We sell construction kits to builders aged nine and up, and our range has no small vehicle that drives and steers by remote control.
We need a palm-sized infrared remote-control car, sold as a boxed kit.

1. Volume is 50,000 kits a year. Factory cost aim: 16 euros a kit, without cells.
2. The built car fits in 140 × 100 × 110 mm (length, width, height), slack cables and full steering lock included. At most 300 g with cells.
3. It belongs to the brick system: 8 mm pitch, pin holes 4.9 mm, cross axles 4.7 mm across with 1.8 mm ribs, studs 4.8 × 1.7 mm, plates 3.2 mm high. Its electrics use the system's four-pole stacking plug: 9 V on the outer poles, switched motor power on the inner two.
4. It obeys our present hand transmitter (38 kHz, four channels, two functions) at 8 m indoors.
5. A child builds it by hand from at most 80 pieces, without tools or glue. Electrical units must be reusable in other models, with 150 mm of cable on each motor.
6. On hard floors it drives at 0.35 m/s or more, never above 1 m/s, and climbs 1 in 10. Driving at rated load takes 2.8 W at 9 V.
7. Standing still, it steers through 48° lock to lock against 20 N·mm at a wheel's pivot. It straightens when the control is released, and turns round within 0.65 m.
8. One set of cells lasts an hour of driving.
9. A held wheel or reversed cells do no harm. A hand leaning on the car with 30 N breaks nothing. It can be lifted by one wheel.
10. Cells are reached only with a tool, and no fastener comes loose. EN 71 and EN IEC 62115 apply.
11. We are a toy maker with our own toolroom and assembly lines. Regular suppliers cover metal pressing, turning, casting, wire forming, plastics, rubber, printing, circuit boards and catalogue parts.

## Design

**What the brief asks of the machine**

At 300 g the car weighs 2.9 N. On a 1 in 10 ramp, with rolling drag at a tenth of the weight, it needs about 0.6 N at the tyres. Driving is easy. The harder points are two motors in 140 mm, a steering that straightens itself without a costly servo, and joints that a child can make by hand yet that hold a gear mesh.

**Six small cells**

The plug fixes 9 V, so six alkaline cells. AA cells weigh about 23 g each against 11.5 g for AAA. The AAA car comes to 261 g; AA would make it 330 g, over the limit. AAA it is, in a box on the stud grid, 64 × 32 × 38 mm.

**One motor lies, the other stands**

I use one gearmotor design twice, so a single set of gear moulds serves both jobs. That follows from the cost aim. Each is 24 mm across and 48 mm long.

With both lying in line at axle height, the length is 20 mm of front overhang, 20 mm to the first motor, 96 mm of motors, 8 mm to the rear axle and 15 mm of tyre: 159 mm. That fails. So the steering motor lies under the battery box, and the drive motor stands over the rear axle. The wheelbase becomes 88 mm and the car about 124 mm long at full lock.

**Reduction that a spring can turn backwards**

A size 130 can motor runs at 7,700 rpm. A single-start worm would reduce that in one step, but it locks against a spring, and the steering must straighten itself. Two planetary stages stay inside the 24 mm body. A sun of 11 teeth in a ring of 37 gives 4.36 a stage and 19.04 in all, so 404 rpm free.

The output gives 36 N·mm at rated load and 110 N·mm stalled. At stall each of three planets carries 110 / (3 × 4.8) = 7.6 N, half on each mesh. With module 0.4, a 2.6 mm face and a form factor of 0.28, that is 13 MPa at the tooth root. Acetal planets run between polyamide suns and ring, on plain greased pins. Ball bearings would add cost for no need.

**Turning the drive through a right angle**

Bevel gears need closely held centres. Here the axle has 0.2 mm of play in its holes and the frame is pinned together by a child. Two four-lobed knob wheels with lobes 5.9 mm thick tolerate that. Stall loads a lobe with 110 / 8.5 = 13 N.

They run 1:1. The 30.4 mm tyre covers 95.5 mm a turn, so the car does 0.44 m/s at 275 rpm and 0.64 m/s free. Gearing up by two would reach 1.3 m/s, above the limit. There is no differential; it would add gears and cost.

Each rear bearing block hangs by two pins from a bent beam, which is itself pinned to the frame at two points. With one frame pin, only the axle's loose fit in its holes would keep the beam square.

**Steering to a stop**

A proportional servo needs position feedback and a second gearmotor design. The cost aim rules it out. I steer to full lock and let a spring return it.

A rack on the tie rod loses too. It needs a special toothed rod, wide enough to stay on its pinion as the 16 mm arms carry it back by 16 × (1 − cos 24°) = 1.4 mm. Instead the rod is a plain five-hole beam with two upright pins. An 8 mm crank carries a roller between them, and the roller simply slides along them. At 55° of crank the roller has moved 6.55 mm and, after 0.15 mm of play, the rod 6.4 mm; the wheels have turned 23.6°.

The centring spring is 0.75 mm wire in four coils of 4.6 mm mean radius, about 0.47 N·mm per degree. Wound 76° at the middle it gives 35 N·mm, and 61 N·mm at lock, where the wire sees 1,470 MPa. The motor has 85 N·mm at its 0.68 A limit. At lock the wheel's 20 N·mm costs only 6 at the crank, so 67 N·mm is needed. One stop inside the centring case ends the swing both ways.

The spring doesn't return the wheels alone. At the middle an idle gearmotor may need 35 N·mm to turn back and the wheel 10 more, against the spring's 35. So on release the receiver drives the motor back for half a second at 0.18 A, which gives 19 N·mm: between 36 N·mm at 0.31 A and 85 at 0.68 A the torque changes by 49 / 0.37 = 132 N·mm per ampere, and 36 − 0.13 × 132 = 19. That is too weak to wind the spring past the middle.

In another model this push would run a motor backwards at each release. So moving the receiver's channel slider away and back with the power on leaves the push out until the box is next switched on.

**A frame from the grid**

Beams are ABS with holes every 8 mm, and all but one thin link are 7.4 × 7.8 mm. Two long rails join the front cross beam to the rear. If half of the 30 N falls on the middle of one rail, the moment there is 15 × 72 / 4 = 270 N·mm. The nearest hole, 4 mm away, sees 240 N·mm and 14 MPa, about a third of what ABS bears. A hand at the box's edge can put all 30 N on one rail: 28 MPa, before the notch at the hole.

Pins are acetal with split, lipped ends that strain about 2% as they snap in. Cross holes grip only the tips of an axle's ribs, with about 15 N, so a wheel holds several times the car's 2.6 N.

**Moulds for nearly everything**

At 50,000 kits, with many pieces used several times, injection moulding suits every plastic part. Printing or machining can't meet 16 euros for 69 pieces. Moulding asks for 0.6° of draft, pockets where a beam would be solid, and gates sunk where their mark would meet a neighbour. Cell and plug contacts are stamped brass and bronze.

I buy the can motors, switches, infrared detector, screws and inserts.

**Current, leads and careless hands**

Both motors at their limits take 0.85 + 0.68 = 1.5 A. A thermistor in each motor holds 0.4 A and chokes a stall. A resettable fuse protects the box, and a transistor blocks a reversed set of cells.

A single reversed cell would still be charged by the other five, and could leak or burst. So a rib on the holder stands beside each plus contact, at least 0.5 mm proud of it. A cell's nub is 0.8 mm high or more and reaches the contact; a flat end stops on the rib. The contacts are 4 mm wide to leave the ribs room, and the box's two cell wires are soldered behind the end wall, where no cell touches them.

Three flat four-core leads end in stacking plugs. Saw teeth sink 0.5 mm into the insulation at each case, so a pull doesn't reach the solder. The motor leads are long enough for other models; here the spare lies in loops on the box.

**Building it and changing cells**

The builder joins knuckles and front cross beams, adds the steering motor and centring unit, then the rails, rear axle, drive motor, electrics and wheels. The battery case has two captive screws in brass inserts, each kept by a clip.

**Check against the brief**

- Cost: not costed; priced parts and moulding times must show the 16 euros before release. One gearmotor design, plain bearings, no servo and no differential serve it.
- Envelope: met. About 124 × 89 × 96 mm with leads and full lock, within 140 × 100 × 110; 261 g of 300.
- Brick system and plug: met by the standard faces: 8 mm pitch, 4.9 mm holes, 4.7 mm axles with 1.8 mm ribs, 4.8 × 1.7 mm studs, 3.2 mm plates; 9 V on the outer poles, motor power on the inner two.
- Transmitter: the 38 kHz detector, four-position channel slider and two motor outlets suit it; that the controller reads its code is to be tested.
- Range of 8 m: to be tested. The window faces forward, so a driver behind the car relies on reflections.
- Pieces: met, 69 of 80, without tools or glue. Building by a child: to be tested, as each pin takes 15 to 20 N.
- Reuse of the electrical units: met, by studs, pin holes and plugs, and by a steering outlet whose push back can be turned off. Motor cable: met, about 185 mm against 150.
- Speed: met, 0.44 to 0.64 m/s against 0.35 to 1. Ramp: met; 0.51 N needs 8 N·mm of the 36. The motor hangs 3 mm above the floor and clears the ramp's crest by 0.8 mm, so thick carpet will stop it.
- Power: met, 9 V × 0.31 A = 2.8 W.
- Steering stroke: missed by a degree or more; play at the roller leaves 47° of the 48°, and play in the pivots takes a little more. The stop must let the crank swing 60°, where 8 × sin 60° − 0.15 = 6.78 mm of rod turns the wheels 25° each way; whether the pivots' play leaves 48° of that is to be measured. The spring's leg must clear the axle through the centring case, which it would meet at 57°, and the crank must clear the collars of the rod's upright pins, which it would rub at 60°. The motor then needs 69 N·mm, and the spring's wire sees 1,530 MPa. At 0.7 of its tensile strength that calls for a 2,190 MPa grade, whose fatigue life must be worked out. Steering torque: met, 69 of 85 N·mm. Holding at lock is to be tested: the halved current relies on gear friction.
- Self-straightening: to be tested, standing still and on the move. At the middle the spring's 35 N·mm and the motor's 19 make 54, against 27 to 35 for the idle gearmotor and 10 for the wheel. A crank that coasts past the middle may stay there, as the motor then pushes against the spring. To cure that, the idle gearmotor must turn back with under 25 N·mm.
- Turning circle: to be tested. Geometry gives 0.50 to 0.55 m, but parallel front wheels and a solid rear axle scrub.
- An hour's driving: to be tested. It needs 0.31 Ah plus steering, and AAA cells sag at 1.5 A.
- Held wheel and reversed cells, one or all: guarded; to be tested, the ribs with cells of several makes.
- 30 N: to be tested as a whole. The rail sees 14 to 28 MPa and the rear axle about 25; the split pins that carry the front wheels are weaker, and studded units may pop off. The stress in those pins and at the rail's notch must be worked out before release.
- Lifting by a wheel: to be tested. The hub grips with 15 N against 2.6 N, but the battery box then hangs sideways on its studs.
- Cell access: met with captive screws, but they lie under the mounting plates, so the box must first be pulled off its studs. Loose fasteners: clips keep the case screws; the four tapping screws in lid and receiver have none, and are to be tested by shaking.
- EN 71 and EN IEC 62115: to be tested.

**A lock that falls short**

The model below still lacks the wider swing, which holds up its release.

design.py (build123d, millimetres) builds the pieces and their assembly, and ends with product, the parts list, where each made piece names the folder of its shop programs. Its other words: bodies: what moves as one, the first standing still; joins: how the copies of a body hold; joints: a tree, each at 0 in the pose drawn; holds_by: the pair that keeps a setting, or hand, or load; stops: copies that meet at the end of a range; loops: pins that close a linkage; couples: gears, screws, belts and cables; rolls: how it runs on the floor; springs: their two ends; cables: drawn only; order: each copy with the way it comes from, and how far; show: about six seconds of the product at work; along: threaded on before the wire is fixed; window: a spring in windows of both bodies; yearly: how many are made in a year; spec: the ratings, loads, sizes and flows of such a product; drives: what moves each axis. Part 1 of 3:

FILE: design.py
"""Palm-sized infrared brick car: pinned beam frame, two gearmotors, receiver and battery box."""

import math
from functools import cache

from build123d import *


# Standard faces of the brick system: pin hole, cross axle and stud
PITCH = 8
GAP = 0.1  # each piece ends this far inside its modules
BEAM_W, BEAM_T = 7.4, 7.8
HOLE_D, SINK_D, SINK_DEPTH = 4.9, 6.2, 0.8
AXLE_D, AXLE_RIB, NOTCH_AT, NOTCH_R = 4.7, 1.8, 5.5, 0.6
STUD_D, STUD_H = 4.8, 1.7
PLATE_H, STUD_ROOM = 3.2, 1.9
TUBE_D, TUBE_BORE, PEG_D = 6.6, 4.7, 3.28
BRICK_HOLE = 5.6  # from a studded face to the axis of its pin hole
GRIP = 0.09  # interference of a stud between a tube and two thin walls, and of pieces that are pressed in for good
AXLE_GRIP, AXLE_LAND, RIB_PLAY = 0.01, 4, 0.05  # a cross hole grips only the ribs' tips, with about 15 N; the brick system's moulds hold these faces to 0.005
LEAD_IN = 0.3  # chamfer at the mouth of each pin hole and cross hole
LATCH_PLAY = 0.2  # a barb goes this far past its sill
WALL, EDGE_R = 1.2, 0.25
GATE_SINK = 0.4  # a gated face lies this far back, where its vestige would meet the next piece
DRAFT = 0.6  # on the moulded walls
SLOPE = math.tan(math.radians(DRAFT))

# Snap pins: a low bead with a ramp on each side, which goes in and comes out with 15 to 20 N and strains its leg by 1.8%
PIN_D, PIN_BORE, PIN_END = 4.7, 3, PITCH - GAP
PIN_RIB_D, PIN_RIB_W = 4.95, 0.6
COLLAR_D, COLLAR_T = 5.9, 0.7
LIP_D, LIP_W, LIP_AT, LIP_LAND = 5.3, 4.6, 7.25, 0.1
LIP_IN_ANGLE, LIP_OUT_ANGLE = 28, 35  # to the pin's axis
SLIT_W, SLIT_L, PIN_SLOT_L = 1, 6.4, 4.4
HOLE_L = 6.9  # from the pin's collar to the end of a hole that has no chamfer behind it
POCKET_W, POCKET_R, POCKET_DEPTH = 5, 3.7, 2.9

# Wheels, knob wheels and steering roller
TYRE_D, TYRE_W, TYRE_SHOULDER, TYRE_STRETCH = 30.4, 14, 2.2, 0.5
TREAD_LINE, TREAD_FROM, SIPES, SIPE_W, SIPE_DEPTH, SIDEWALL_RING_R = 2.2, 3.2, 48, 0.9, 0.25, 11.7
RIM_D, RIM_LIP_D, RIM_LIP, RIM_BORE = 18, 19, 1.1, 16.1
RIM_WEB_AT, RIM_WINDOWS, RIM_WINDOW_D, RIM_WINDOW_R = 3, 6, 3, 5.7  # web with six windows
HUB_D = 7.2
RIM_KEY = 1.2  # four ribs across the seat drive the tyre
KNOB_R, KNOB_D, KNOB_T, KNOB_ARM, KNOB_CORE, KNOBS = 8.5, 5.9, 7.7, 2.6, 2.4, 4
ROLLER_D, ROLLER_HUB_D, ROLLER_W, ROLLER_GROOVE = 11, 8.6, 6, 2.2
BUSH_T, BUSH_WAIST = 3.9, 6.5

# Centring unit: 35 N mm at the middle and 61 at full lock, against 27 to 35 to turn the idle gearmotor back
CENTRE_W, CENTRE_H, CENTRE_R, CENTRE_WALL, CENTRE_LEDGE = 23.8, 17.2, 2.5, 1.7, 0.5
HUMP_R = 11.5  # the case's top arches over the spring's legs
ROTOR_D, ROTOR_PLAY, ROTOR_HUB_D, ROTOR_FLANGE_D, ROTOR_FLANGE = 6.5, 0.2, 7.3, 10.8, 1.2
LUG_W, LUG_FOOT, LUG_FROM, LUG_TO, POST_FROM = 2.6, 4, 5.7, 7.1, 7.3
WIRE_D, COIL_R, COIL_TURNS, COIL_PITCH, COIL_AT = 0.75, 4.6, 4, 0.77, 2.9
LEG_BEND_R, LEG_TO, COIL_PRELOAD = 1.2, 9.3, 76
STOP_W, STOP_FROM = 3, 4.2

# Gearmotor: z runs from the nose to the rear, the stud base lies at -y
MOTOR_L, MOTOR_R, MOTOR_BASE, MOTOR_ROOM_R, SHELL_ROOM_R = 47.8, 11.8, 12.2, 10.3, 10.55
NOSE_T, NOSE_L, NOSE_BORE, NOSE_POCKET_D, NOSE_POCKET_R = HOLE_L, 10, 7.6, 3.4, 8.2
CAP_T, CAP_R, CAP_CHAMFER = 1.4, 10.3, 3.2
FLOOR_Y = -8.9
SEAM = [(NOSE_L, -4.2), (NOSE_L + 2, -4.3), (NOSE_L + 8, -6.8), (MOTOR_L - CAP_T, -7.4)]  # (z, y) between base and shell
RIB_ANGLES, RIB_R, RIB_TOP, RIB_FOOT, FACET_W = (45, 135), 13.1, 5.2, 12, 5
TONGUE_W, TONGUE_ROOT_W, TONGUE_STEP, TONGUE_END, TONGUE_R, BARB_AT, BARB_W, BARB_H = 4, 7.4, 20, 26.5, 11.7, 24, 2, 0.55
PANEL_W, PANEL_Y, PANEL_DEPTH = 9.4, (-7, 4), 0.2
SCOOP_W, SCOOP_DEPTH, GROOVE_ANGLE, GROOVE_W, FOOT_BLEND = 8.8, 0.7, -24, 0.8, 3
LEAD_Y, LEAD_WINDOW_Y, LEAD_TEETH = 8.2, 6.3, (45.2, 46.4)
# Two planetary stages in one ring
MODULE, SUN_TEETH, PLANET_TEETH, RING_TEETH, PLANETS = 0.4, 11, 13, 37, 3
SUN_SHIFT, BACKLASH, PRESSURE_ANGLE, RING_ADDENDUM = 0.1, 0.06, 20, 0.6
ORBIT_R = MODULE * (SUN_TEETH + PLANET_TEETH) / 2
STAGE_RATIO = 1 + RING_TEETH / SUN_TEETH
GEAR_W, GEAR_PIN_D, GEAR_PLAY, CARRIER_D, CARRIER_T = 3, 2.2, 0.2, 12.6, 1.3
SPIGOT_D, SPIGOT_L, TOOTH_LEAD_IN, PINION_GRIP = 1.8, 1.7, 0.4, 0.04
OUTPUT_GRIP = 0.06  # on the axle's tips, as moulded: the polyamide socket swells in room air and still grips
GATED_W = GEAR_W - GATE_SINK  # planets and pinion, which are gated on their face
STAGE_2 = PITCH + 2.2
STAGE_1 = STAGE_2 + GEAR_W + CARRIER_T + 2 * GAP
RING_TOP, PILOT_D, PILOT_L, CAN_LIP = STAGE_1 + GEAR_W + GAP, 15.8, 0.7, 2.8
# Can motor, size 130
CAN_D, CAN_FLATS, CAN_L, CAN_BOSS_D, CAN_BOSS, CAN_TAIL_D, CAN_TAIL, SHAFT_D, SHAFT_L = 20, 15, 25, 6, 1.6, 10, 2, 2, 5.8
CAN_AT = RING_TOP + CAN_BOSS
TAG_X, TAG_Z, PTC_D, PTC_T = 3.5, CAN_L - 2, 5, 1.2

# Four-pole plug and outlet of the brick system
PLUG_H, TAIL_W, TAIL_L, TAIL_FROM = 2 * PLATE_H, 7.8, 4, STUD_ROOM
BAR_R, KEY_FROM = 1.2, 3.7
CORE_D, CORES = 1.4, 4
LEAD_Z, RIBBON_W = PLUG_H - WALL - CORE_D / 2, CORES * CORE_D + 2 * GAP
BITE, TOOTH_L, PLUG_TEETH = 0.5, 0.9, (5.3, 7.5)  # saw teeth that sink into the ribbon's insulation wherever it leaves a case
POLE_PITCH, POLE_W, POLE_SLOT = 2.1, 1, 1.1  # all four poles lie over one wall of the bar
POLES = [(k - (CORES - 1) / 2) * POLE_PITCH for k in range(CORES)]
WINDOW_X, WINDOW_L, WINDOW_Z, WINDOW_H = 3.6, 2.6, 2.4, 1.8
# The insert's snap arms and the contacts' hidden parts
ARM_T, ARM_ROOT, ARM_SLIT, PLUG_BARB, PLUG_BARB_L = 0.7, 0.8, 0.9, 0.3, 1.1
LEAF_T, LEAF_R, LEAF_PRELOAD = 0.25, 0.5, 4.5
LEAF_KNEES = [(0.95, 2.2), (1.57, 0.8), (1.05, 0.25)]  # (x, z) of the leaf's elbow, crown and tip
CROWN_W, CROWN_FROM = 0.6, 2.8  # below this height the leaf is narrower than the outlet's slot, so that it can't ride on the plastic
FORK_W, FORK_SLOT, FORK_MOUTH, FORK_TIP = 1.6, 0.3, 0.9, 3
STAPLE_T, STAPLE_R, STAPLE_W, STAPLE_TAIL_W, STAPLE_TAIL = 0.3, 0.3, 1.8, 0.5, 1.6
BOARD_T, BOARD_DROP = 0.8, 4.2  # the board's top lies this far under a studded deck
BOARD_HOLE_D, WIRE_HOLE_D = 0.8, 0.6
CORE_PLACES = [(k - (CORES - 1) / 2) * CORE_D for k in range(CORES)]

# Tapping screw 2.2 x 6.5
SCREW_D, SCREW_L, SCREW_HEAD_D, SCREW_HEAD_H = 2.2, 6.5, 4.2, 1.8
SCREW_PILOT, SCREW_ROOM, SCREW_CLEAR, BOSS_D = 1.75, 0.55, 2.4, 4.4
# Captive screw M2 x 8 in a brass insert, with a DIN 6799 clip in its groove, for the case that comes off at each change of cells
CASE_SCREW_D, CASE_SCREW_L, CASE_HEAD_D, CASE_HEAD_H, THREAD_FROM = 2, 8, 4, 1.6, 5
RETAINER_D, RETAINER_T, RETAINER_GROOVE_D, RETAINER_GROOVE_W = 4, 0.4, 1.5, 0.44
RETAINER_AT = STUD_ROOM + THREAD_FROM - RETAINER_T
NUT_D, NUT_L, NUT_HOLE, NUT_BOSS_D, NUT_AT = 3, 3, 4.5, 6.6, RETAINER_AT + RETAINER_T + 0.4

# Battery box: z runs from its bottom to its studs
BOX_L, BOX_W, BOX_H = 63.8, 31.8, 38.4
CASE_H, CASE_FLOOR = BOX_H - PLATE_H, STUD_ROOM + WALL
LID_TAB = [(13.8, CASE_H), (8, 30.4)]  # (y, z)
OUTLET_X, BUTTON_AT, BUTTON_D, BUTTON_FLANGE_D, LAMP_AT, LAMP_D = -20, (19, -2.4), 5, 6.6, (23.6, 0.9), 1.6
BUTTON_PLAY = 0.2
# Direction switch for the outlet's middle poles, and its slider
REVERSER_AT, REVERSER_L, REVERSER_W, REVERSER_H, REVERSER_STEP, REVERSER_PEG, REVERSER_PEG_H = (19, 3.2), 6.8, 2.8, 1.5, 1.6, 1.2, 1.8
THUMB_W, THUMB_FLANGE_L, THUMB_FLANGE_W, THUMB_FLANGE = 3.2, 6.2, 4.2, 1
# IEC LR03 cells, holder and contacts
CELL_D, CELL_L, CELL_NUB_D, CELL_NUB, CELL_PITCH, CELL_Y = 10.3, 44.3, 3.7, 1.2, 10.5, 9
CELL_ROWS = [CASE_FLOOR + 5.3 + k * CELL_PITCH for k in range(3)]
CELL_SPRING_D, CELL_SPRING_WIRE, CELL_SPRING_L, CELL_SPRING_FREE, CELL_SPRING_COILS = 4, 0.4, 3.4, 5.6, 3
CLIP_T, CLIP_R, CLIP_FACE, CLIP_REACH, CLIP_TAB, CLIP_BACK = 0.3, 0.3, 4, 4.6, 4, 6.4
NUB_RIB_AT, NUB_RIB_W, NUB_RIB = 2.4, 1.2, 0.6  # from the cell's axis, across, and proud of the plus contact: less than the lowest nub, 0.8
CLIP_EYE, CLIP_BAR, CLIP_BARB = 1.6, 1, 0.4
BAY = (CELL_L + CELL_SPRING_L) / 2 + CLIP_T - 0.75 * CELL_Y * SLOPE
END_WALL, SPINE_T, CRADLES, CRADLE_PITCH, CRADLE_TO, EAR_T = 1.7, 1.6, 6, 4.6, 6.4, 1.4
CASE_SCREWS, LID_SCREWS = [(-16, 0), (16, 0)], [(-28, -4), (28, 4)]
BOX_BOARD_Z = BOX_H - BOARD_DROP - BOARD_T
BOX_BOARD_L, BOX_BOARD_W, BOARD_PEG_D, BOARD_PEGS = 51, 11, 1.2, [(-15, 0), (13, 0)]
CELL_WIRE_D, BOX_WIRE_PADS = 0.7, [(23.3, -4.2), (23.3, 4.2)]
SOLDER_ROOM = 1.8
TACT_W, TACT_H, TACT_STEM_D, TACT_STEM, TACT_TRAVEL = 4.5, 1.5, 2, 0.5, 0.25

# Receiver: z runs from its bottom to its window, the tower stands at +y
RX_W, RX_DECK, RX_H = 31.8, 3 * PLATE_H, 10 * PLATE_H
RX_SEAM = [(0, 6.4), (7.5, 11)]  # (y, z)
DOME_R, DOME_AT, HOOK_L, HOOK_W, HOOK_T, HOOK_BARB = 8, 30.4, 6, 12.8, 1.1, 0.5
RX_OUTLETS = [(-PITCH, -PITCH), (PITCH, -PITCH)]
RX_SCREWS, RX_SEAT = [(-12, -4), (12, -4)], 3.6
RX_BOARD_Z = RX_DECK - BOARD_DROP - BOARD_T
RX_BOARD_W, RX_BOARD_Y, RX_WIRE_PADS = 28.8, (-14.5, 7.9), [(x, -12) for x in CORE_PLACES]
# Channel switch, slider and detector
SWITCH_L, SWITCH_W, SWITCH_H, SWITCH_Y, SWITCH_STEP, LEVER_W, LEVER_L = 12.6, 3.6, 3.6, 6.2, 1.6, 1.4, 2.8
SLIDER_W, SLIDER_H, SLIDER_PROUD = 3.4, 3.4, 1
SLIDER_Z = RX_DECK - BOARD_DROP + SWITCH_H / 2
EYE_W, EYE_T, EYE_H, EYE_LENS_D, EYE_LEAD_PITCH, EYE_LEAD_L = 6, 3.3, 7, 4.6, 2.54, 23.5
EYE_Y, EYE_KNEE, EYE_SEAT, EYE_LEAD_D = 2.8, 1.8, 31.2, 0.6
SOCKET_L, SOCKET_W, SOCKET_H, SOCKET_TAIL = 7.6, 2.5, 8.5, 1.6

# The car: +x runs to the rear from the front axle
AXLE_Z = TYRE_D / 2
LEVEL = [AXLE_Z + k * PITCH for k in range(-1, 4)]
WHEELBASE, KINGPIN_Y, RAIL_Y, STEER_ARM = 11 * PITCH, 2 * PITCH, PITCH, 2 * PITCH
WHEEL_Y = KINGPIN_Y + PITCH / 2 + 2 * GAP
HANGER_X, TAIL_X = 2 * PITCH, 9 * PITCH  # the frame under the box and the receiver
BOX_X, BOX_Z = TAIL_X - BRICK_HOLE, LEVEL[3] + 2.5 * PITCH
CRANK_SWING, FORK_LEAN = 55, 0.41  # the crank turns the wheels 24 degrees each way
KNOB_TURN = -22.5

SIDES = (-1, 1)
X, Y, Z = Vector(1, 0, 0), Vector(0, 1, 0), Vector(0, 0, 1)


def span(modules):
    return modules * PITCH - 2 * GAP


def row(count):
    return [(k - (count - 1) / 2) * PITCH for k in range(count)]


def polar(radius, angle):
    return radius * math.cos(math.radians(angle)), radius * math.sin(math.radians(angle))


def stand(x, y, z, up=Z, along=X):
    """A place with the piece's z along `up` and its x along `along`."""
    return Location(Plane((x, y, z), x_dir=along, z_dir=up))


def block(x0, x1, y0, y1, z0, z1, mode=Mode.ADD):
    """A box between the given faces."""
    with Locations(((x0 + x1) / 2, (y0 + y1) / 2, (z0 + z1) / 2)):
        Box(abs(x1 - x0), abs(y1 - y0), abs(z1 - z0), mode=mode)


def post(diameter, z0, z1, places=((0, 0),), mode=Mode.ADD):
    """Upright cylinders between two heights."""
    with Locations(*[(x, y, (z0 + z1) / 2) for x, y in places]):
        Cylinder(diameter / 2, abs(z1 - z0), mode=mode)


def outline(points, plane=Plane.XY):
    with BuildSketch(plane) as sketch:
        with BuildLine():
            Polyline(*points, close=True)
        make_face()
    return sketch.sketch


def rectangle(length, width, z, at=(0, 0), radius=0):
    with BuildSketch(Plane.XY.offset(z)) as sketch:
        with Locations(at):
            RectangleRounded(length, width, radius) if radius else Rectangle(length, width)
    return sketch.sketch


def disc(diameter, z=0, at=(0, 0)):
    with BuildSketch(Plane.XY.offset(z)) as sketch:
        with Locations(at):
            Circle(diameter / 2)
    return sketch.sketch


def turned(points):
    """A half section (radius, z) to revolve."""
    return outline(points, Plane.XZ)


def cross(across, rib, z=0):
    with BuildSketch(Plane.XY.offset(z)) as sketch:
        Rectangle(2 * across, rib)
        Rectangle(rib, 2 * across)
        Circle(across / 2, mode=Mode.INTERSECT)
    return sketch.sketch


# Features that the kit pieces share

@cache
def pin_hole(thickness=BEAM_T):
    land, top = thickness / 2 - SINK_DEPTH, thickness / 2 + GAP
    half = [(SINK_D / 2 + SLOPE, top), (SINK_D / 2 - SLOPE, land), (HOLE_D / 2 + LEAD_IN, land), (HOLE_D / 2 + land * SLOPE / 2, land - LEAD_IN)]
    with BuildPart() as hole:
        revolve(turned([(0, top), *half, (HOLE_D / 2 - land * SLOPE / 2, 0), *[(r, -z) for r, z in half[::-1]], (0, -top)]), Axis.Z)
    return hole.part


@cache
def axle_socket(depth, grip=AXLE_GRIP):
    """A cross hole from its floor at z = 0 to just past its flared mouth. Only the lands that grip the ribs' tips have no draft."""
    throat, r = depth - LEAD_IN, (AXLE_D - grip) / 2
    land = min(throat, AXLE_LAND)
    wide = r + (throat - land) * SLOPE
    section = lambda z, flare=0: cross(2 * (wide + flare), AXLE_RIB + RIB_PLAY + 2 * (throat * SLOPE + flare), z)
    with BuildPart() as hole:
        for size in ((HUB_D, AXLE_RIB + RIB_PLAY), (AXLE_RIB + RIB_PLAY, HUB_D)):
            extrude(rectangle(*size, 0), throat, taper=-DRAFT)
        revolve(turned([(0, 0), (r, 0), (r, land), *[(wide, throat)] * (throat > land), (0, throat)]), Axis.Z, mode=Mode.INTERSECT)
        loft([section(throat), section(depth + GAP, LEAD_IN + GAP)], ruled=True)
    return hole.part


@cache
def axle_hole(thickness=BEAM_T):
    """A cross hole about z = 0, flared at both ends."""
    with BuildPart() as hole:
        add([axle_socket(thickness / 2), FLIP * axle_socket(thickness / 2)])
    return hole.part


@cache
def web_pockets():
    """The waisted pockets between two holes of a beam."""
    with BuildPart() as pockets:
        extrude(rectangle(PITCH / 2 - 1.5, POCKET_W, PITCH / 2), -POCKET_DEPTH - GAP, taper=DRAFT)
        for side in SIDES:
            extrude(disc(2 * POCKET_R, PITCH / 2, (side * PITCH / 2, 0)), -POCKET_DEPTH - GAP, taper=-DRAFT, mode=Mode.SUBTRACT)
        mirror(about=Plane.XY)
    return pockets.part


@cache
def snap_end(modules=1, friction=False):
    """A pin from its collar at z = 0 to its lips, which spring along x."""
    lip = (modules - 1) * PITCH + LIP_AT
    with BuildSketch(Plane.XY.offset(lip)) as crown:
        SlotOverall(LIP_D, LIP_W)
    with BuildPart() as end:
        post(COLLAR_D, 0, COLLAR_T)
        post(PIN_D, 0, lip - GAP)
        if friction:
            with BuildSketch():
                for angle in (45, 135):
                    Rectangle(2 * PIN_D, PIN_RIB_W, rotation=angle)
                Circle(PIN_RIB_D / 2, mode=Mode.INTERSECT)
            extrude(amount=lip - 1)
        extrude(crown.sketch, -0.6, taper=LIP_OUT_ANGLE)
        extrude(crown.sketch, LIP_LAND)
        extrude(end.faces().sort_by(Axis.Z)[-1], PIN_END - LIP_AT - LIP_LAND, taper=LIP_IN_ANGLE)
    return end.part


@cache
def snap_core(modules=1, start=0):
    """The bore of a pin end, and its slit with a round root."""
    tip = (modules - 1) * PITCH + PIN_END
    with BuildPart() as core:
        extrude(disc(PIN_BORE, tip + 1), start - tip - 1, taper=DRAFT)
        with BuildSketch(Plane.XZ):
            with Locations((0, tip - SLIT_L / 2 + SLIT_W / 2)):
                SlotOverall(SLIT_L + SLIT_W, SLIT_W, rotation=90)
        extrude(amount=LIP_D / 2, both=True)
    return core.part


def saw_tooth(place):
    """A tooth across a ribbon that lies on the place's xy plane; its steep face holds against a pull along x."""
    with BuildPart(mode=Mode.PRIVATE) as tooth:
        extrude(outline([(0, -GAP), (0, BITE), (0.2, BITE), (TOOTH_L, 0), (TOOTH_L, -GAP)], Plane.XZ), CORES * CORE_D / 2, both=True)
    add(place * tooth.part)


def anti_studs(columns, rows, at=(0, 0), bore=TUBE_BORE):
    """The room under a studded piece, with the tubes that grip the studs."""
    with BuildSketch() as room:
        with Locations(at):
            Rectangle((columns - 1) * PITCH + STUD_D - GRIP, (rows - 1) * PITCH + STUD_D - GRIP)
            with GridLocations(PITCH, PITCH, columns - 1, rows - 1):
                Circle(TUBE_D / 2, mode=Mode.SUBTRACT)
                Circle(bore / 2)
    return room.sketch


def studs(places, z):
    with BuildPart() as stud:
        post(STUD_D, 0, STUD_H)
        fillet(stud.edges().sort_by(Axis.Z)[-1], 0.2)
    with Locations(*[(x, y, z) for x, y in places]):
        add(stud.part)


FLIP = Location((0, 0, 0), (180, 0, 0))


# Beams

def straight_beam(holes, crossed=0):
    """The first `crossed` holes take an axle."""
    places = row(holes)
    with BuildPart() as beam:
        with BuildSketch():
            SlotOverall((holes - 1) * PITCH + BEAM_W, BEAM_W)
        extrude(amount=BEAM_T / 2, both=True, taper=DRAFT)
        fillet([edge for face in beam.faces().filter_by(Plane.XY) for edge in face.edges()], EDGE_R)
        with Locations(*[(x, 0) for x in places[crossed:]]):
            add(pin_hole(), mode=Mode.SUBTRACT)
        if crossed:
            with Locations((places[0], 0)):
                add(axle_hole(), mode=Mode.SUBTRACT)
        with Locations(*[(x, 0) for x in row(holes - 1)]):
            add(web_pockets(), mode=Mode.SUBTRACT)
    return beam.part


def make_beam_11():
    return straight_beam(11)


def make_beam_5():
    return straight_beam(5)


def make_crank():
    return straight_beam(2, crossed=1)


def make_thin_beam():
    with BuildPart() as beam:
        with BuildSketch():
            SlotCenterToCenter(2 * PITCH, BEAM_W)
        extrude(amount=BUSH_T / 2, both=True, taper=DRAFT)
        add(pin_hole(BUSH_T), mode=Mode.SUBTRACT)
        with GridLocations(2 * PITCH, 0, 2, 1):
            add(axle_hole(BUSH_T), mode=Mode.SUBTRACT)
    return beam.part


L_BEAM_HOLES = [(0, PITCH), (0, 0), (PITCH, 0), (2 * PITCH, 0)]


def cornered_beam(holes):
    """A leg of two holes along y and one of `holes` along x, whose fourth hole takes an axle."""
    middle = (holes - 1) * PITCH / 2
    with BuildPart() as beam:
        with BuildSketch():
            with Locations((middle, 0)):
                SlotCenterToCenter(2 * middle, BEAM_W)
            with Locations((0, PITCH / 2)):
                SlotCenterToCenter(PITCH, BEAM_W, rotation=90)
            fillet(vertices().sort_by_distance((BEAM_W / 2, BEAM_W / 2, 0))[0], 0.3)
        extrude(amount=BEAM_T / 2, both=True, taper=DRAFT)
        fillet([edge for face in beam.faces().filter_by(Plane.XY) for edge in face.edges()], EDGE_R)
        with Locations(*L_BEAM_HOLES):
            add(pin_hole(), mode=Mode.SUBTRACT)
        if holes > 3:
            with Locations((3 * PITCH, 0)):
                add(axle_hole(), mode=Mode.SUBTRACT)
        with Locations(*[(x + middle, 0) for x in row(holes - 1)], Location((0, PITCH / 2), 90)):
            add(web_pockets(), mode=Mode.SUBTRACT)
    return beam.part


def make_l_beam():
    return cornered_beam(4)


def make_bent_beam():
    """Holds both pins of a rear bearing block, and is itself pinned to the frame at two points."""
    return cornered_beam(3)


# Pins, axles and connectors

def gate_flat():
    """The flat on a pin's collar that keeps the gate's vestige clear of the counterbore."""
    block(COLLAR_D / 2 - GATE_SINK, COLLAR_D, -COLLAR_D, COLLAR_D, -COLLAR_T, COLLAR_T, Mode.SUBTRACT)


def two_ended_pin(modules):
    with BuildPart() as pin:
        add(snap_end(modules, True))
        add(FLIP * snap_end(1, True))
        add([snap_core(modules), FLIP * snap_core()], mode=Mode.SUBTRACT)
        if modules > 1:
            with BuildSketch(Plane.XZ):
                with Locations((0, PITCH / 2)):
                    SlotOverall(PIN_SLOT_L, SLIT_W, rotation=90)
            extrude(amount=PIN_D, both=True, mode=Mode.SUBTRACT)
        gate_flat()
    return pin.part


def make_pin():
    return two_ended_pin(1)


def make_long_pin():
    return two_ended_pin(2)


def cross_shaft(z0, z1, lead_ins):
    """A cross axle between two heights, pointed at the ends named."""
    r, nose = AXLE_D / 2, 0.5
    low = [(r - nose, z0), (r + GAP, z0 + nose + GAP)] if z0 in lead_ins else [(r + GAP, z0)]
    high = [(r + GAP, z1 - nose - GAP), (r - nose, z1)] if z1 in lead_ins else [(r + GAP, z1)]
    with BuildPart() as shaft:
        extrude(cross(AXLE_D, AXLE_RIB, z0), z1 - z0)
        revolve(turned([(0, z0), *low, *high, (0, z1)]), Axis.Z, mode=Mode.INTERSECT)
    return shaft.part


def axle_pin(friction):
    with BuildPart() as pin:
        add(snap_end(1, friction))
        add(cross_shaft(-BEAM_T, 0, [-BEAM_T]))
        add(snap_core(1, WALL), mode=Mode.SUBTRACT)
        if friction:
            gate_flat()
    return pin.part


def make_axle_pin():
    return axle_pin(True)


def make_spindle():
    return axle_pin(False)


def axle(modules):
    end = span(modules) / 2
    return cross_shaft(-end, end, [-end, end])


def make_axle_2():
    """A notch near each end takes a fingernail."""
    with BuildPart() as notched:
        add(axle(2))
        with Locations(*[(0, 0, side * NOTCH_AT) for side in SIDES]):
            Torus(AXLE_D / 2 + 0.2, NOTCH_R, mode=Mode.SUBTRACT)
    return notched.part


def make_axle_3():
    return axle(3)


def make_axle_5():
    return axle(5)


def make_axle_7():
    return axle(7)


ACROSS = Location((0, 0, 0), (90, 0, 0))
BLOCK_PINS = [Location((x, 0, side * PITCH / 2), (90 - 90 * side, 0, 90)) for x in (-PITCH, PITCH) for side in SIDES]


def make_four_pin_block():
    with BuildPart() as part:
        with BuildSketch(Plane.XZ):
            SlotOverall(span(3), BEAM_T)
        extrude(amount=BEAM_T / 2, both=True, taper=DRAFT)
        post(BEAM_W, -PITCH / 2, PITCH / 2, [(-PITCH, 0), (PITCH, 0)])
        with Locations(*BLOCK_PINS):
            add(snap_end())
            add(snap_core(1, -0.5), mode=Mode.SUBTRACT)
        add(pin_hole(), mode=Mode.SUBTRACT)
        with GridLocations(2 * PITCH, 0, 2, 1):
            add(ACROSS * pin_hole(), mode=Mode.SUBTRACT)
    return part.part


EYE_PINS = [Location((0, 0, side * PITCH / 2), (90 - 90 * side, 0, 0)) for side in SIDES]


def make_eye_pin():
    with BuildPart() as pin:
        with BuildSketch(Plane.XZ):
            Circle(BEAM_W / 2)
        extrude(amount=BEAM_T / 2, both=True, taper=DRAFT)
        post(COLLAR_D, -PITCH / 2, PITCH / 2)
        with Locations(*EYE_PINS):
            add(snap_end())
            add(snap_core(1, -0.5), mode=Mode.SUBTRACT)
        add(ACROSS * pin_hole(), mode=Mode.SUBTRACT)
    return pin.part


def make_axle_connector():
    with BuildPart() as connector:
        with BuildSketch(Plane.XZ):
            Circle(BEAM_W / 2)
        extrude(amount=BEAM_T / 2, both=True, taper=DRAFT)
        post(HUB_D, 0, 1.5 * PITCH)
        add([ACROSS * axle_hole(), Pos(Z=PITCH / 2) * axle_socket(PITCH)], mode=Mode.SUBTRACT)
    return connector.part


def make_half_bush():
    half = [(HUB_D / 2, BUSH_T / 2), (HUB_D / 2, 1), (BUSH_WAIST / 2, 0.5)]
    with BuildPart() as bush:
        revolve(turned([(0, BUSH_T / 2), *half, *[(r, -z) for r, z in half[::-1]], (0, -BUSH_T / 2)]), Axis.Z)
        add(axle_hole(BUSH_T), mode=Mode.SUBTRACT)
    return bush.part


def make_roller():
    half = [(ROLLER_HUB_D / 2, BEAM_T / 2), (ROLLER_HUB_D / 2, ROLLER_W / 2), (ROLLER_D / 2, ROLLER_W / 2),
            (ROLLER_D / 2, ROLLER_GROOVE / 2), (ROLLER_HUB_D / 2, ROLLER_GROOVE / 2 - 0.3)]
    with BuildPart() as roller:
        revolve(turned([(0, BEAM_T / 2), *half, *[(r, -z) for r, z in half[::-1]], (0, -BEAM_T / 2)]), Axis.Z)
        fillet(roller.edges().filter_by(GeomType.CIRCLE).group_by(SortBy.RADIUS)[-1], 0.25)
        add(pin_hole(), mode=Mode.SUBTRACT)
    return roller.part


def make_knob_wheel():
    """Full, upright oval lobes mesh with a like wheel at a right angle, and hand over from one to the next within a degree of even motion."""
    with BuildPart() as lobe:
        with BuildSketch(Plane.XZ):
            Ellipse(KNOB_D / 2, KNOB_T / 2)
            split(bisect_by=Plane.YZ)
        revolve(axis=Axis.Z)
        block(-KNOB_R, 0, -KNOB_ARM / 2, KNOB_ARM / 2, -KNOB_ARM / 2, KNOB_ARM / 2)
        extrude(disc(KNOB_CORE), KNOB_T, both=True, taper=-DRAFT, mode=Mode.SUBTRACT)
    with BuildPart() as wheel:
        extrude(disc(HUB_D), BEAM_T / 2, both=True, taper=DRAFT)
        with PolarLocations(KNOB_R, KNOBS):
            add(lobe.part)
        add(axle_hole(), mode=Mode.SUBTRACT)
    return wheel.part


# Plates

def make_corner_plate():
    out, inner = span(2) / 2, (PITCH + STUD_D - GRIP) / 2
    notch = out - inner + GAP
    with BuildPart() as plate:
        extrude(outline([(-out, -out), (out, -out), (out, -GAP), (-GAP, -GAP), (-GAP, out), (-out, out)]), PLATE_H, taper=DRAFT)
        with BuildSketch():
            add(outline([(-inner, -inner), (inner, -inner), (inner, -notch), (-notch, -notch), (-notch, inner), (-inner, inner)]))
            with Locations((0, -PITCH / 2), (-PITCH / 2, 0)):
                Circle(PEG_D / 2, mode=Mode.SUBTRACT)
        extrude(amount=STUD_ROOM, mode=Mode.SUBTRACT)
        studs([(x, y) for x in row(2) for y in row(2) if min(x, y) < 0], PLATE_H)
    return plate.part


HOLE_PLATE_EYE = Location((0, PITCH / 2, PLATE_H - BRICK_HOLE), (90, 0, 0))


def make_hole_plate():
    eye_z = PLATE_H - BRICK_HOLE
    with BuildPart() as plate:
        extrude(rectangle(span(2), span(2), 0), PLATE_H, taper=DRAFT)
        extrude(anti_studs(2, 2), STUD_ROOM, mode=Mode.SUBTRACT)
        post(TUBE_BORE, 0, STUD_ROOM)
        with BuildSketch(Plane.XZ.offset(-PITCH / 2)):
            with Locations((0, eye_z)):
                Circle(BEAM_W / 2)
            add(outline([(-BEAM_W / 2, eye_z), (BEAM_W / 2, eye_z), (BEAM_W / 2 + GAP, STUD_ROOM), (-BEAM_W / 2 - GAP, STUD_ROOM)]))
        extrude(amount=BEAM_T / 2 - GAP / 2, both=True)
        add(HOLE_PLATE_EYE * pin_hole(), mode=Mode.SUBTRACT)
        with Locations(HOLE_PLATE_EYE):
            post(SINK_D, BEAM_T / 2 - GAP, 2 * PITCH, mode=Mode.SUBTRACT)
        studs([(x, y) for x in row(2) for y in row(2)], PLATE_H)
    return plate.part


# Wheels: z runs outward from the hub's face

def make_rim():
    web = RIM_WEB_AT + WALL
    with BuildPart() as rim:
        revolve(turned([
            (0, 0), (HUB_D / 2 - RIM_WEB_AT * SLOPE, 0), (HUB_D / 2, RIM_WEB_AT), (RIM_BORE / 2 - RIM_WEB_AT * SLOPE, RIM_WEB_AT),
            (RIM_BORE / 2, 0), (RIM_LIP_D / 2, 0), (RIM_LIP_D / 2, RIM_LIP), (RIM_D / 2, RIM_LIP),
            (RIM_D / 2, TYRE_W - RIM_LIP), (RIM_LIP_D / 2, TYRE_W - RIM_LIP), (RIM_LIP_D / 2, TYRE_W),
            (RIM_BORE / 2 + LEAD_IN, TYRE_W), (RIM_BORE / 2, TYRE_W - LEAD_IN),
            (RIM_BORE / 2 - (TYRE_W - web) * SLOPE, web), (HUB_D / 2, web), (HUB_D / 2 - (BEAM_T - web) * SLOPE, BEAM_T), (0, BEAM_T)]), Axis.Z)
        extrude(cross(RIM_LIP_D, RIM_KEY, RIM_LIP) - disc(RIM_D - GAP, RIM_LIP), TYRE_W - 2 * RIM_LIP)
        post(RIM_WINDOW_D, RIM_WEB_AT, web, [polar(RIM_WINDOW_R, 360 * k / RIM_WINDOWS) for k in range(RIM_WINDOWS)], Mode.SUBTRACT)
        add(Pos(Z=BEAM_T / 2) * axle_hole(), mode=Mode.SUBTRACT)
    return rim.part


def make_tyre():
    r, side, seat = TYRE_D / 2, TYRE_W / 2, TYRE_W / 2 - RIM_LIP
    bore = [(RIM_LIP_D / 2, side), (RIM_LIP_D / 2, seat), ((RIM_D - TYRE_STRETCH) / 2, seat)]
    with BuildPart() as sipe:
        with BuildSketch(Plane.XZ):
            with Locations((r, side)):
                Rectangle(2 * (TYRE_SHOULDER + 0.6), 2 * (side - TREAD_FROM))
            RectangleRounded(TYRE_D - 2 * SIPE_DEPTH, TYRE_W - 2 * SIPE_DEPTH, TYRE_SHOULDER - SIPE_DEPTH, mode=Mode.SUBTRACT)
        extrude(amount=SIPE_W / 2, both=True)
        mirror(about=Plane.XY)
    with BuildPart() as tyre:
        with BuildSketch(Plane.XZ):
            add(outline([(r, side), *bore, *[(x, -z) for x, z in bore[::-1]], (r, -side)]))
            fillet(vertices().group_by(Axis.X)[-1], TYRE_SHOULDER)
            with Locations(*[(r + 0.1, k * TREAD_LINE) for k in (-1, 0, 1)], *[(SIDEWALL_RING_R, k * side) for k in SIDES]):
                Circle(0.25, mode=Mode.SUBTRACT)
        revolve(axis=Axis.Z)
        extrude(cross(RIM_LIP_D + 2 * GAP, RIM_KEY), side, both=True, mode=Mode.SUBTRACT)
        with PolarLocations(0, SIPES, start_angle=180 / SIPES):
            add(sipe.part, mode=Mode.SUBTRACT)
    return tyre.part


# Centring unit: the lug and the post stand at +y between the spring's legs

def centring_holes():
    post(ROTOR_D + ROTOR_PLAY, 0, BEAM_T, mode=Mode.SUBTRACT)
    with Locations(*[(side * PITCH, 0, BEAM_T / 2) for side in SIDES]):
        add(axle_hole(), mode=Mode.SUBTRACT)


def centring_form(inset, z, depth, radius, taper=0, mode=Mode.ADD):
    """The case's outline with its arch, so far inside the outer faces."""
    extrude(rectangle(CENTRE_W - 2 * inset, CENTRE_H - 2 * inset, z, radius=radius), depth, taper=taper, mode=mode)
    extrude(flatted(HUMP_R - inset, PITCH / 2, z), depth, taper=taper, mode=mode)


CENTRE_SEAT = CENTRE_WALL - CENTRE_LEDGE


def make_centring_case():
    ledge, wall = BEAM_T - WALL, HUMP_R - CENTRE_WALL / 2
    with BuildPart() as case:
        centring_form(0, BEAM_T, -BEAM_T, CENTRE_R, DRAFT)
        centring_form(CENTRE_WALL, ledge, WALL - ledge, 1, DRAFT, Mode.SUBTRACT)
        centring_form(CENTRE_SEAT, ledge, WALL, 1.5, mode=Mode.SUBTRACT)
        extrude(rectangle(LUG_W + GAP, wall - POST_FROM, WALL, (0, (POST_FROM + wall) / 2)), ledge - WALL, taper=DRAFT)
        # At each full lock one end of the notch in the rotor's flange meets this stop
        block(-STOP_W / 2, STOP_W / 2, CENTRE_SEAT - CENTRE_H / 2, -STOP_FROM, WALL, WALL + ROTOR_FLANGE)
        centring_holes()
    return case.part


def make_centring_cover():
    with BuildPart() as cover:
        centring_form(CENTRE_SEAT + GAP / 2, BEAM_T - WALL, WALL, 1.5)
        centring_holes()
    return cover.part


def make_centring_rotor():
    flange = WALL + GAP
    with BuildPart() as rotor:
        with BuildSketch(Plane.XY.offset(flange)):
            Circle(ROTOR_FLANGE_D / 2)
            for angle in (-CRANK_SWING, -CRANK_SWING / 2, 0, CRANK_SWING / 2, CRANK_SWING):
                with Locations(Location((0, 0), angle)):
                    Rectangle(STOP_W + GAP, ROTOR_FLANGE_D, align=(Align.CENTER, Align.MAX), mode=Mode.SUBTRACT)
            Circle(STOP_FROM - ROTOR_PLAY + GAP / 2)
            Rectangle(LUG_FOOT, LUG_TO, align=(Align.CENTER, Align.MIN))
        extrude(amount=ROTOR_FLANGE)
        post(ROTOR_D, 0, BEAM_T)
        extrude(disc(ROTOR_HUB_D, flange), BEAM_T - 2 * flange, taper=DRAFT)
        extrude(rectangle(LUG_W + GAP, LUG_TO - LUG_FROM, flange, (0, (LUG_FROM + LUG_TO) / 2)), BEAM_T - 2 * flange, taper=DRAFT)
        extrude(disc(2 * LUG_TO), BEAM_T, taper=DRAFT, mode=Mode.INTERSECT)
        add(Pos(Z=BEAM_T / 2) * axle_hole(), mode=Mode.SUBTRACT)
    return rotor.part


LEG_X = (LUG_W + WIRE_D) / 2
LEG_LEAN = math.degrees(math.asin((LEG_X - LEG_BEND_R) / (COIL_R + LEG_BEND_R)))
LEG_FROM = (COIL_R + LEG_BEND_R) * math.cos(math.radians(LEG_LEAN))
COIL_ANGLE = 360 * COIL_TURNS + 2 * LEG_LEAN
COIL_TOP = COIL_AT + COIL_PITCH * COIL_ANGLE / 360


def make_centring_spring():
    """A torsion spring whose crossed legs pinch the lug and the post; a turn either way winds it tighter."""
    with BuildPart() as spring:
        with BuildSketch(Plane.XZ):
            with Locations((COIL_R, (COIL_AT + COIL_TOP) / 2)):
                Rectangle(WIRE_D + 0.02, COIL_TOP - COIL_AT + WIRE_D + 0.02)
        revolve(axis=Axis.Z)
        for side, z in ((1, COIL_AT), (-1, COIL_TOP)):
            with BuildLine(Plane.XY.offset(z)) as leg:
                straight = Line((side * LEG_X, LEG_TO), (side * LEG_X, LEG_FROM))
                TangentArc(straight @ 1, polar(COIL_R, 90 - side * LEG_LEAN), tangent=straight % 1)
            with BuildSketch(Plane((side * LEG_X, LEG_TO, z), z_dir=(0, 1, 0))):
                Circle(WIRE_D / 2)
            sweep(path=leg.line)
    return spring.part


# Gearmotor

def toothed(teeth, shift, tip, root, thinning, z):
    """An involute outline with a tooth on +x. For a ring it is the room inside, and thinning is negative."""
    pitch_r, pressure = MODULE * teeth / 2, math.radians(PRESSURE_ANGLE)
    base_r = pitch_r * math.cos(pressure)
    involute = lambda angle: math.tan(angle) - angle
    on_pitch = (MODULE * (math.pi / 2 + 2 * shift * math.tan(pressure)) - thinning) / (2 * pitch_r)
    half = lambda r: math.degrees(on_pitch + involute(pressure) - involute(math.acos(min(1, base_r / r))))
    start = max(base_r, root)
    radii = (start, (start + tip) / 2, tip)
    with BuildSketch(Plane.XY.offset(z)) as sketch:
        with BuildLine():
            for k in range(teeth):
                at, following = 360 * k / teeth, 360 * (k + 1) / teeth
                for side in SIDES:
                    ThreePointArc(*[polar(r, at + side * half(r)) for r in radii])
                    if root < start:
                        Line(polar(root, at + side * half(start)), polar(start, at + side * half(start)))
                ThreePointArc(*[polar(tip, at + way * half(tip)) for way in (-1, 0, 1)])
                ThreePointArc(polar(root, at + half(start)), polar(root, (at + following) / 2), polar(root, following - half(start)))
        make_face()
    return sketch.sketch


def spur(teeth, shift, z):
    pitch_r = MODULE * teeth / 2
    return toothed(teeth, shift, pitch_r + MODULE * (0.95 + shift), pitch_r - MODULE * (1.2 - shift), BACKLASH / 2, z)


ORBIT = [polar(ORBIT_R, 360 * k / PLANETS) for k in range(PLANETS)]
RING_ROOT_R = MODULE * (RING_TEETH / 2 + 1.2 - SUN_SHIFT)


def make_planet():
    with BuildPart() as planet:
        extrude(spur(PLANET_TEETH, -SUN_SHIFT, 0), GATED_W)
        post(GEAR_PIN_D + GEAR_PLAY, 0, GATED_W, mode=Mode.SUBTRACT)
    return planet.part


def sun(z, width):
    """Sun teeth from z up, chamfered where they enter the planets."""
    tip = MODULE * (SUN_TEETH / 2 + 1 + SUN_SHIFT)
    with BuildPart() as gear:
        extrude(spur(SUN_TEETH, SUN_SHIFT, z), width)
        revolve(turned([(tip - TOOTH_LEAD_IN, z), (tip, z), (tip, z + TOOTH_LEAD_IN)]), Axis.Z, mode=Mode.SUBTRACT)
    return gear.part


def make_pinion():
    """The knurled shaft stretches its bore by 2%."""
    with BuildPart() as pinion:
        add(sun(STAGE_1, GATED_W))
        post(SHAFT_D - PINION_GRIP, STAGE_1, STAGE_1 + GATED_W, mode=Mode.SUBTRACT)
    return pinion.part


def make_sun_carrier():
    plate = STAGE_1 - GAP
    with BuildPart() as carrier:
        post(CARRIER_D, plate - CARRIER_T, plate)
        add(sun(STAGE_2, GEAR_W + GAP))
        post(SPIGOT_D, STAGE_2 - GAP - SPIGOT_L, STAGE_2)
        post(GEAR_PIN_D, plate, plate + GEAR_W, ORBIT)
        chamfer(carrier.edges().group_by(Axis.Z)[-1] + carrier.edges().group_by(Axis.Z)[0], LEAD_IN)
        post(SHAFT_D + GEAR_PLAY, plate - CARRIER_T, plate, mode=Mode.SUBTRACT)
    return carrier.part


def make_output_carrier():
    plate, hub, thrust = STAGE_2 - GAP, NOSE_BORE - GEAR_PLAY, NOSE_T + GAP
    with BuildPart() as carrier:
        extrude(disc(hub, thrust), GAP - thrust, taper=DRAFT)
        extrude(disc(hub + 2, thrust), plate - thrust, taper=-3)
        post(CARRIER_D, plate - CARRIER_T, plate)
        post(GEAR_PIN_D, plate, plate + GEAR_W, ORBIT)
        chamfer(carrier.edges().group_by(Axis.Z)[-1], LEAD_IN)
        add(Pos(Z=PITCH) * FLIP * axle_socket(PITCH - GAP, OUTPUT_GRIP), mode=Mode.SUBTRACT)
        post(SPIGOT_D + GEAR_PLAY, PITCH, plate, mode=Mode.SUBTRACT)
    return carrier.part


def flatted(radius, flat_y, z):
    """A circle without what lies below flat_y."""
    with BuildSketch(Plane.XY.offset(z)) as sketch:
        Circle(radius)
        with Locations((0, flat_y)):
            Rectangle(2 * radius, 2 * radius, align=(Align.CENTER, Align.MAX), mode=Mode.SUBTRACT)
    return sketch.sketch


def make_ring_gear():
    """An open ring, in which the planets are set in view; its flat keys it to the base, and a narrow one takes the gate."""
    tip, mouth = MODULE * (RING_TEETH / 2 - RING_ADDENDUM - SUN_SHIFT), RING_TOP + PILOT_L
    with BuildPart() as ring:
        extrude(flatted(MOTOR_ROOM_R - GAP, FLOOR_Y + GAP / 2, NOSE_T), mouth - NOSE_T, taper=DRAFT)
        extrude(rectangle(2 * GATE_SINK, PITCH, NOSE_T, (MOTOR_ROOM_R - GAP, 0)), mouth - NOSE_T, taper=-DRAFT, mode=Mode.SUBTRACT)
        extrude(disc(2 * RING_ROOT_R + 2 * GAP, STAGE_2), NOSE_T - STAGE_2, taper=-3, mode=Mode.SUBTRACT)
        extrude(toothed(RING_TEETH, -SUN_SHIFT, RING_ROOT_R, tip, -BACKLASH / 2, STAGE_2), RING_TOP - STAGE_2, mode=Mode.SUBTRACT)
        extrude(disc(2 * (tip + TOOTH_LEAD_IN), RING_TOP), -TOOTH_LEAD_IN - GAP, taper=45, mode=Mode.SUBTRACT)
        post(PILOT_D + GAP / 2, RING_TOP, mouth, mode=Mode.SUBTRACT)
        for notch in ((SINK_D, 4 * PITCH), (4 * PITCH, SINK_D)):
            extrude(rectangle(*notch, NOSE_T), PITCH + 2 * GAP - NOSE_T, taper=5, mode=Mode.SUBTRACT)
    return ring.part


def make_motor_plate():
    """Shuts the ring gear and centres the can motor on it; its flat keys it to the base, and two lips key the can."""
    with BuildPart() as plate:
        post(PILOT_D, RING_TOP, RING_TOP + PILOT_L)
        chamfer(plate.edges().sort_by(Axis.Z)[0], LEAD_IN)
        extrude(flatted(MOTOR_ROOM_R - 2 * GAP, FLOOR_Y + GAP, RING_TOP + PILOT_L), CAN_BOSS - PILOT_L)
        post(CAN_BOSS_D + GAP, RING_TOP, CAN_AT, mode=Mode.SUBTRACT)
        extrude(disc(CAN_BOSS_D + GAP + 2 * LEAD_IN, CAN_AT), -LEAD_IN - GAP, taper=45, mode=Mode.SUBTRACT)
        for side in SIDES:
            block(-4, 4, side * (CAN_FLATS + GAP) / 2, side * (CAN_FLATS / 2 + 1.15), CAN_AT, CAN_AT + CAN_LIP)
    return plate.part


NOSE_HOLES = [polar(PITCH, angle) for angle in range(0, 360, 90)]
NOSE_POCKETS = [polar(NOSE_POCKET_R, angle) for angle in range(45, 360, 90)]
UNDERSIDE = Plane((0, -MOTOR_BASE, 0), x_dir=(0, 0, 1), z_dir=(0, 1, 0))


def below_seam(lift=0):
    """All that lies on the base's side of the seam."""
    side_view = [(SEAM[0][1] + lift, 0), *[(y + lift, z) for z, y in SEAM], (-2 * MOTOR_R, SEAM[-1][0]), (-2 * MOTOR_R, 0)]
    with BuildPart() as region:
        extrude(outline(side_view, Plane.YZ), 2 * MOTOR_R, both=True)
    return region.part


def tongue():
    """A snap tongue on the +x side, along z: its thick root carries a rib on into a notch of the shell, and its barb catches in a window."""
    def section(z, out, width=TONGUE_W, crest=TONGUE_W):
        less = (z - NOSE_L) * SLOPE
        flank = [(SHELL_ROOM_R + less, width / 2 - less), (SHELL_ROOM_R + 0.7, width / 2 - less), (out, crest / 2 - less)]
        return outline([*flank, *[(r, -y) for r, y in flank[::-1]]], Plane.XY.offset(z))

    root = lambda z, out: section(z, out, TONGUE_ROOT_W, RIB_TOP)
    with BuildPart() as part:
        loft([rectangle(1, TONGUE_W - 1, 2, (MOTOR_R - 1, 0)), rectangle(RIB_R - SHELL_ROOM_R, RIB_TOP, NOSE_L, ((RIB_R + SHELL_ROOM_R) / 2, 0))], ruled=True)
        loft([root(NOSE_L, RIB_R), root(TONGUE_STEP, RIB_R - GAP)], ruled=True)
        loft([section(TONGUE_STEP, TONGUE_R), section(TONGUE_END, TONGUE_R - GAP)], ruled=True)
        barb = [(TONGUE_R - 0.3, BARB_AT), (TONGUE_R + BARB_H, BARB_AT), (TONGUE_R + BARB_H, BARB_AT + 0.4), (TONGUE_R - 0.3, TONGUE_END - 0.2)]
        extrude(outline(barb, Plane.XZ), BARB_W / 2, both=True)
    return part.part


def make_motor_base():
    half, rear = span(2) / 2, MOTOR_L - CAP_T
    with BuildPart() as base:
        post(2 * MOTOR_R, NOSE_L, rear)
        add(below_seam(), mode=Mode.INTERSECT)
        extrude(disc(2 * MOTOR_R, NOSE_L), -NOSE_L, taper=DRAFT)
        foot = [(-half + 0.05, -MOTOR_BASE), (half - 0.05, -MOTOR_BASE), (half, -PITCH), (-half, -PITCH)]
        extrude(outline(foot), rear)
        fillet(base.edges().filter_by(Axis.Z).filter_by(lambda edge: abs(abs(edge.center().X) - half) < GAP and FLOOR_Y - 1 < edge.center().Y < -PITCH), FOOT_BLEND)
        block(-half + 0.05, half - 0.05, -MOTOR_BASE, FLOOR_Y - 0.5, rear, MOTOR_L)
        extrude(flatted(MOTOR_ROOM_R, FLOOR_Y, NOSE_T), rear - NOSE_T + GAP / 10, taper=-DRAFT, mode=Mode.SUBTRACT)
        with PolarLocations(0, 2, RIB_ANGLES[0], 180):
            add(tongue())
        # Stud room of 2 x 5 behind the nose
        extrude(UNDERSIDE * anti_studs(5, 2, (3.5 * PITCH - GAP, 0), TUBE_D - 2 * WALL), STUD_H + GAP / 2, dir=(0, 1, 0), mode=Mode.SUBTRACT)
        extrude(disc(NOSE_BORE, NOSE_T), -NOSE_T, taper=DRAFT, mode=Mode.SUBTRACT)
        for place in NOSE_HOLES:
            extrude(disc(HOLE_D + GAP, 0, place), NOSE_T, taper=DRAFT, mode=Mode.SUBTRACT)
            extrude(disc(COLLAR_D + 1.5 * GAP, 0, place), SINK_DEPTH, taper=2, mode=Mode.SUBTRACT)
            extrude(disc(HOLE_D + 2 * LEAD_IN, SINK_DEPTH, place), LEAD_IN + GAP, taper=45, mode=Mode.SUBTRACT)
        block(-SINK_D / 2, SINK_D / 2, -MOTOR_BASE, FLOOR_Y + GAP, NOSE_T, PITCH + GAP, Mode.SUBTRACT)
        for place in NOSE_POCKETS:
            extrude(disc(NOSE_POCKET_D, 0, place), NOSE_T - WALL, taper=DRAFT, mode=Mode.SUBTRACT)
    return base.part

def shell_section(z):
    """The shell's outside at z, with its two ribs, two facets and two grooves, and the draft taken off."""
    less = (z - NOSE_L) * SLOPE
    foot, top = RIB_FOOT / 2 - less, RIB_TOP / 2 - less
    with BuildSketch(Plane.XY.offset(z)) as sketch:
        Circle(MOTOR_R - less)
        with PolarLocations(0, 2, RIB_ANGLES[0], 180):
            add(outline([(PITCH, -foot), (RIB_R - less, -top), (RIB_R - less, top), (PITCH, foot)]))
        Rectangle(2 * (MOTOR_R + GAP - less), FACET_W - 2 * less)
        with Locations(*[polar(MOTOR_R + 0.2 - less, angle) for angle in (GROOVE_ANGLE, 180 - GROOVE_ANGLE)]):
            Circle(GROOVE_W / 2 + less / 4, mode=Mode.SUBTRACT)
    return sketch.sketch


def tongue_channel(angle):
    """The room for a tongue in the shell, and the notch for its root."""
    width = TONGUE_W + 0.6
    with BuildPart() as channel:
        extrude(rectangle(2 * (TONGUE_R + 0.25 - PITCH), width, NOSE_L, (PITCH, 0)), TONGUE_END + 1 - NOSE_L, taper=DRAFT)
        extrude(rectangle(PITCH, TONGUE_ROOT_W + 0.3, NOSE_L, (RIB_R, 0)), TONGUE_STEP + GAP - NOSE_L, taper=DRAFT)
    return channel.part.rotate(Axis.Z, angle)


SHELL_WINDOW, WINDOW_FLOOR = (7.3, 9.9, BARB_AT - LATCH_PLAY, TONGUE_END), 6.8  # x and z; y


def make_motor_shell():
    rear = MOTOR_L - CAP_T
    with BuildPart() as shell:
        loft([shell_section(z) for z in (NOSE_L, MOTOR_L)], ruled=True)
        revolve(turned([(CAP_R, MOTOR_L), (CAP_R + CAP_CHAMFER, MOTOR_L - CAP_CHAMFER), (CAP_R + CAP_CHAMFER, MOTOR_L)]), Axis.Z, mode=Mode.SUBTRACT)
        extrude(disc(2 * SHELL_ROOM_R, NOSE_L), rear - NOSE_L, taper=DRAFT, mode=Mode.SUBTRACT)
        add([tongue_channel(angle) for angle in RIB_ANGLES], mode=Mode.SUBTRACT)
        add(below_seam(0.05), mode=Mode.SUBTRACT)
        block(-MOTOR_R, MOTOR_R, -MOTOR_BASE, FLOOR_Y - 0.45, NOSE_L, MOTOR_L, Mode.SUBTRACT)
        post(CAN_TAIL_D + 2 * WALL, CAN_AT + CAN_L + GAP, rear)
        post(CAN_TAIL_D + GAP, CAN_AT + CAN_L, rear, mode=Mode.SUBTRACT)
        for side in SIDES:
            block(side * SHELL_WINDOW[0], side * SHELL_WINDOW[1], WINDOW_FLOOR, RIB_R, *SHELL_WINDOW[2:], Mode.SUBTRACT)
            seam = [(5.6, -8.7), (6.7, -8.7), (8.1, -6.4), (7.3, -5.9), (6.2, -7.7), (5.6, -7.7)]
            extrude(outline([(side * x, y) for x, y in seam], Plane.XY.offset(MOTOR_L)), 0.4, dir=(0, 0, -1), mode=Mode.SUBTRACT)
        block(-PANEL_W / 2, PANEL_W / 2, *PANEL_Y, MOTOR_L - PANEL_DEPTH, MOTOR_L, Mode.SUBTRACT)
        # The ribbon runs freely through the window; as the shell goes home, a ramped pad presses it on the clamp's teeth
        half, under, over = RIBBON_W / 2 + GAP, LEAD_Y - CORE_D / 2, LEAD_Y + CORE_D / 2
        pad = [(over, rear), (over, LEAD_TEETH[0] - BITE), (over + 0.8, LEAD_TEETH[0] - 2), (SHELL_ROOM_R - GAP, LEAD_TEETH[0] - 2), (SHELL_ROOM_R - GAP, rear)]
        extrude(outline(pad, Plane.YZ), half, both=True)
        block(-half, half, 0, over, CAN_AT + CAN_L, rear, Mode.SUBTRACT)
        block(-half, half, LEAD_WINDOW_Y, over, rear, MOTOR_L, Mode.SUBTRACT)
        extrude(rectangle(SCOOP_W, PITCH, MOTOR_L, (0, under + PITCH / 2)), -SCOOP_DEPTH, taper=15, mode=Mode.SUBTRACT)
    return shell.part


def make_lead_clamp():
    """Sits on the can's tail under the ribbon and fills the shell's window; a pull on the lead ends at its shoulder on the cap."""
    half, under, rear = RIBBON_W / 2, LEAD_Y - CORE_D / 2, MOTOR_L - CAP_T
    with BuildPart() as clamp:
        block(-half, half, CAN_TAIL_D / 2 - 0.5, under, CAN_AT + CAN_L, rear - GAP / 2)
        block(-half, half, LEAD_WINDOW_Y + GAP / 2, under, CAN_AT + CAN_L, MOTOR_L)
        post(CAN_TAIL_D, CAN_AT + CAN_L, rear, mode=Mode.SUBTRACT)
        for z in LEAD_TEETH:
            saw_tooth(stand(0, under, z, Y, Z))
    return clamp.part


def make_can():
    with BuildPart() as can:
        with BuildSketch():
            Circle(CAN_D / 2)
            Rectangle(CAN_D, CAN_FLATS, mode=Mode.INTERSECT)
        extrude(amount=CAN_L)
        post(CAN_BOSS_D, -CAN_BOSS, 0)
        post(CAN_TAIL_D, CAN_L, CAN_L + CAN_TAIL)
        for side in SIDES:
            block(side * TAG_X - 0.15, side * TAG_X + 0.15, CAN_FLATS / 2, CAN_FLATS / 2 + 1.5, TAG_Z - 1, TAG_Z + 1)
        post(SHAFT_D + 0.04, -CAN_BOSS, CAN_L, mode=Mode.SUBTRACT)
    return can.part


def make_armature():
    with BuildPart() as shaft:
        post(SHAFT_D, -SHAFT_L, CAN_L - GAP)
        chamfer(shaft.edges().sort_by(Axis.Z)[0], 0.3)
    return shaft.part


def make_thermistor():
    """A disc on the can's flat, with one lead on the motor's tag and one free for the ribbon."""
    with BuildPart() as thermistor:
        Cylinder(PTC_D / 2, PTC_T)
        block(PTC_D / 2 - 1, TAG_X - 0.15, -0.25, 0.25, -0.25, 0.25)
        block(TAG_X - 0.65, TAG_X - 0.15, 0, PTC_D, -0.25, 0.25)
        block(0.45, 0.95, 0, PTC_D - 1, -0.25, 0.25)
    return thermistor.part


# Plug and outlet: the bar with the four poles stands at +x, the two studs at -x

BAR_X = PITCH / 2
PLUG_ROOM = (PITCH + STUD_D - GRIP) / 2
PLUG_STUDS = [(-BAR_X, y) for y in row(2)]


STAPLE_AT = BAR_X - STUD_D / 2 + STAPLE_W / 2


def outlet(place, slot=POLE_SLOT, play=GAP / 2):
    """The hollow bar on a deck, which takes the key of the plug above, with a slot through its inner wall for each contact."""
    extrude(place * rectangle(STUD_D, PITCH + STUD_D, 0, (BAR_X, 0), BAR_R), STUD_H)
    with Locations(place):
        block(STAPLE_AT + STAPLE_W / 2 - GAP, BAR_X + STUD_D / 2 - WALL, WALL - (PITCH + STUD_D) / 2, (PITCH + STUD_D) / 2 - WALL, 0, STUD_H, Mode.SUBTRACT)
        for y in POLES:
            block(STAPLE_AT - STAPLE_W / 2 - play, STAPLE_AT + STAPLE_W / 2 + play, y - slot / 2, y + slot / 2, -WALL, STUD_H, Mode.SUBTRACT)


def lead_way(z, less=0):
    """The channel through the tail, seen from above; it widens where the cores part for their poles."""
    side = [(PLUG_ROOM - 1, POLES[-1] + CORE_D / 2), (PLUG_ROOM, POLES[-1] + CORE_D / 2), (PITCH, RIBBON_W / 2), (span(2) / 2 + TAIL_L, RIBBON_W / 2)]
    return outline([*[(x, less - y) for x, y in side], *[(x, y - less) for x, y in side[::-1]]], Plane.XY.offset(z))
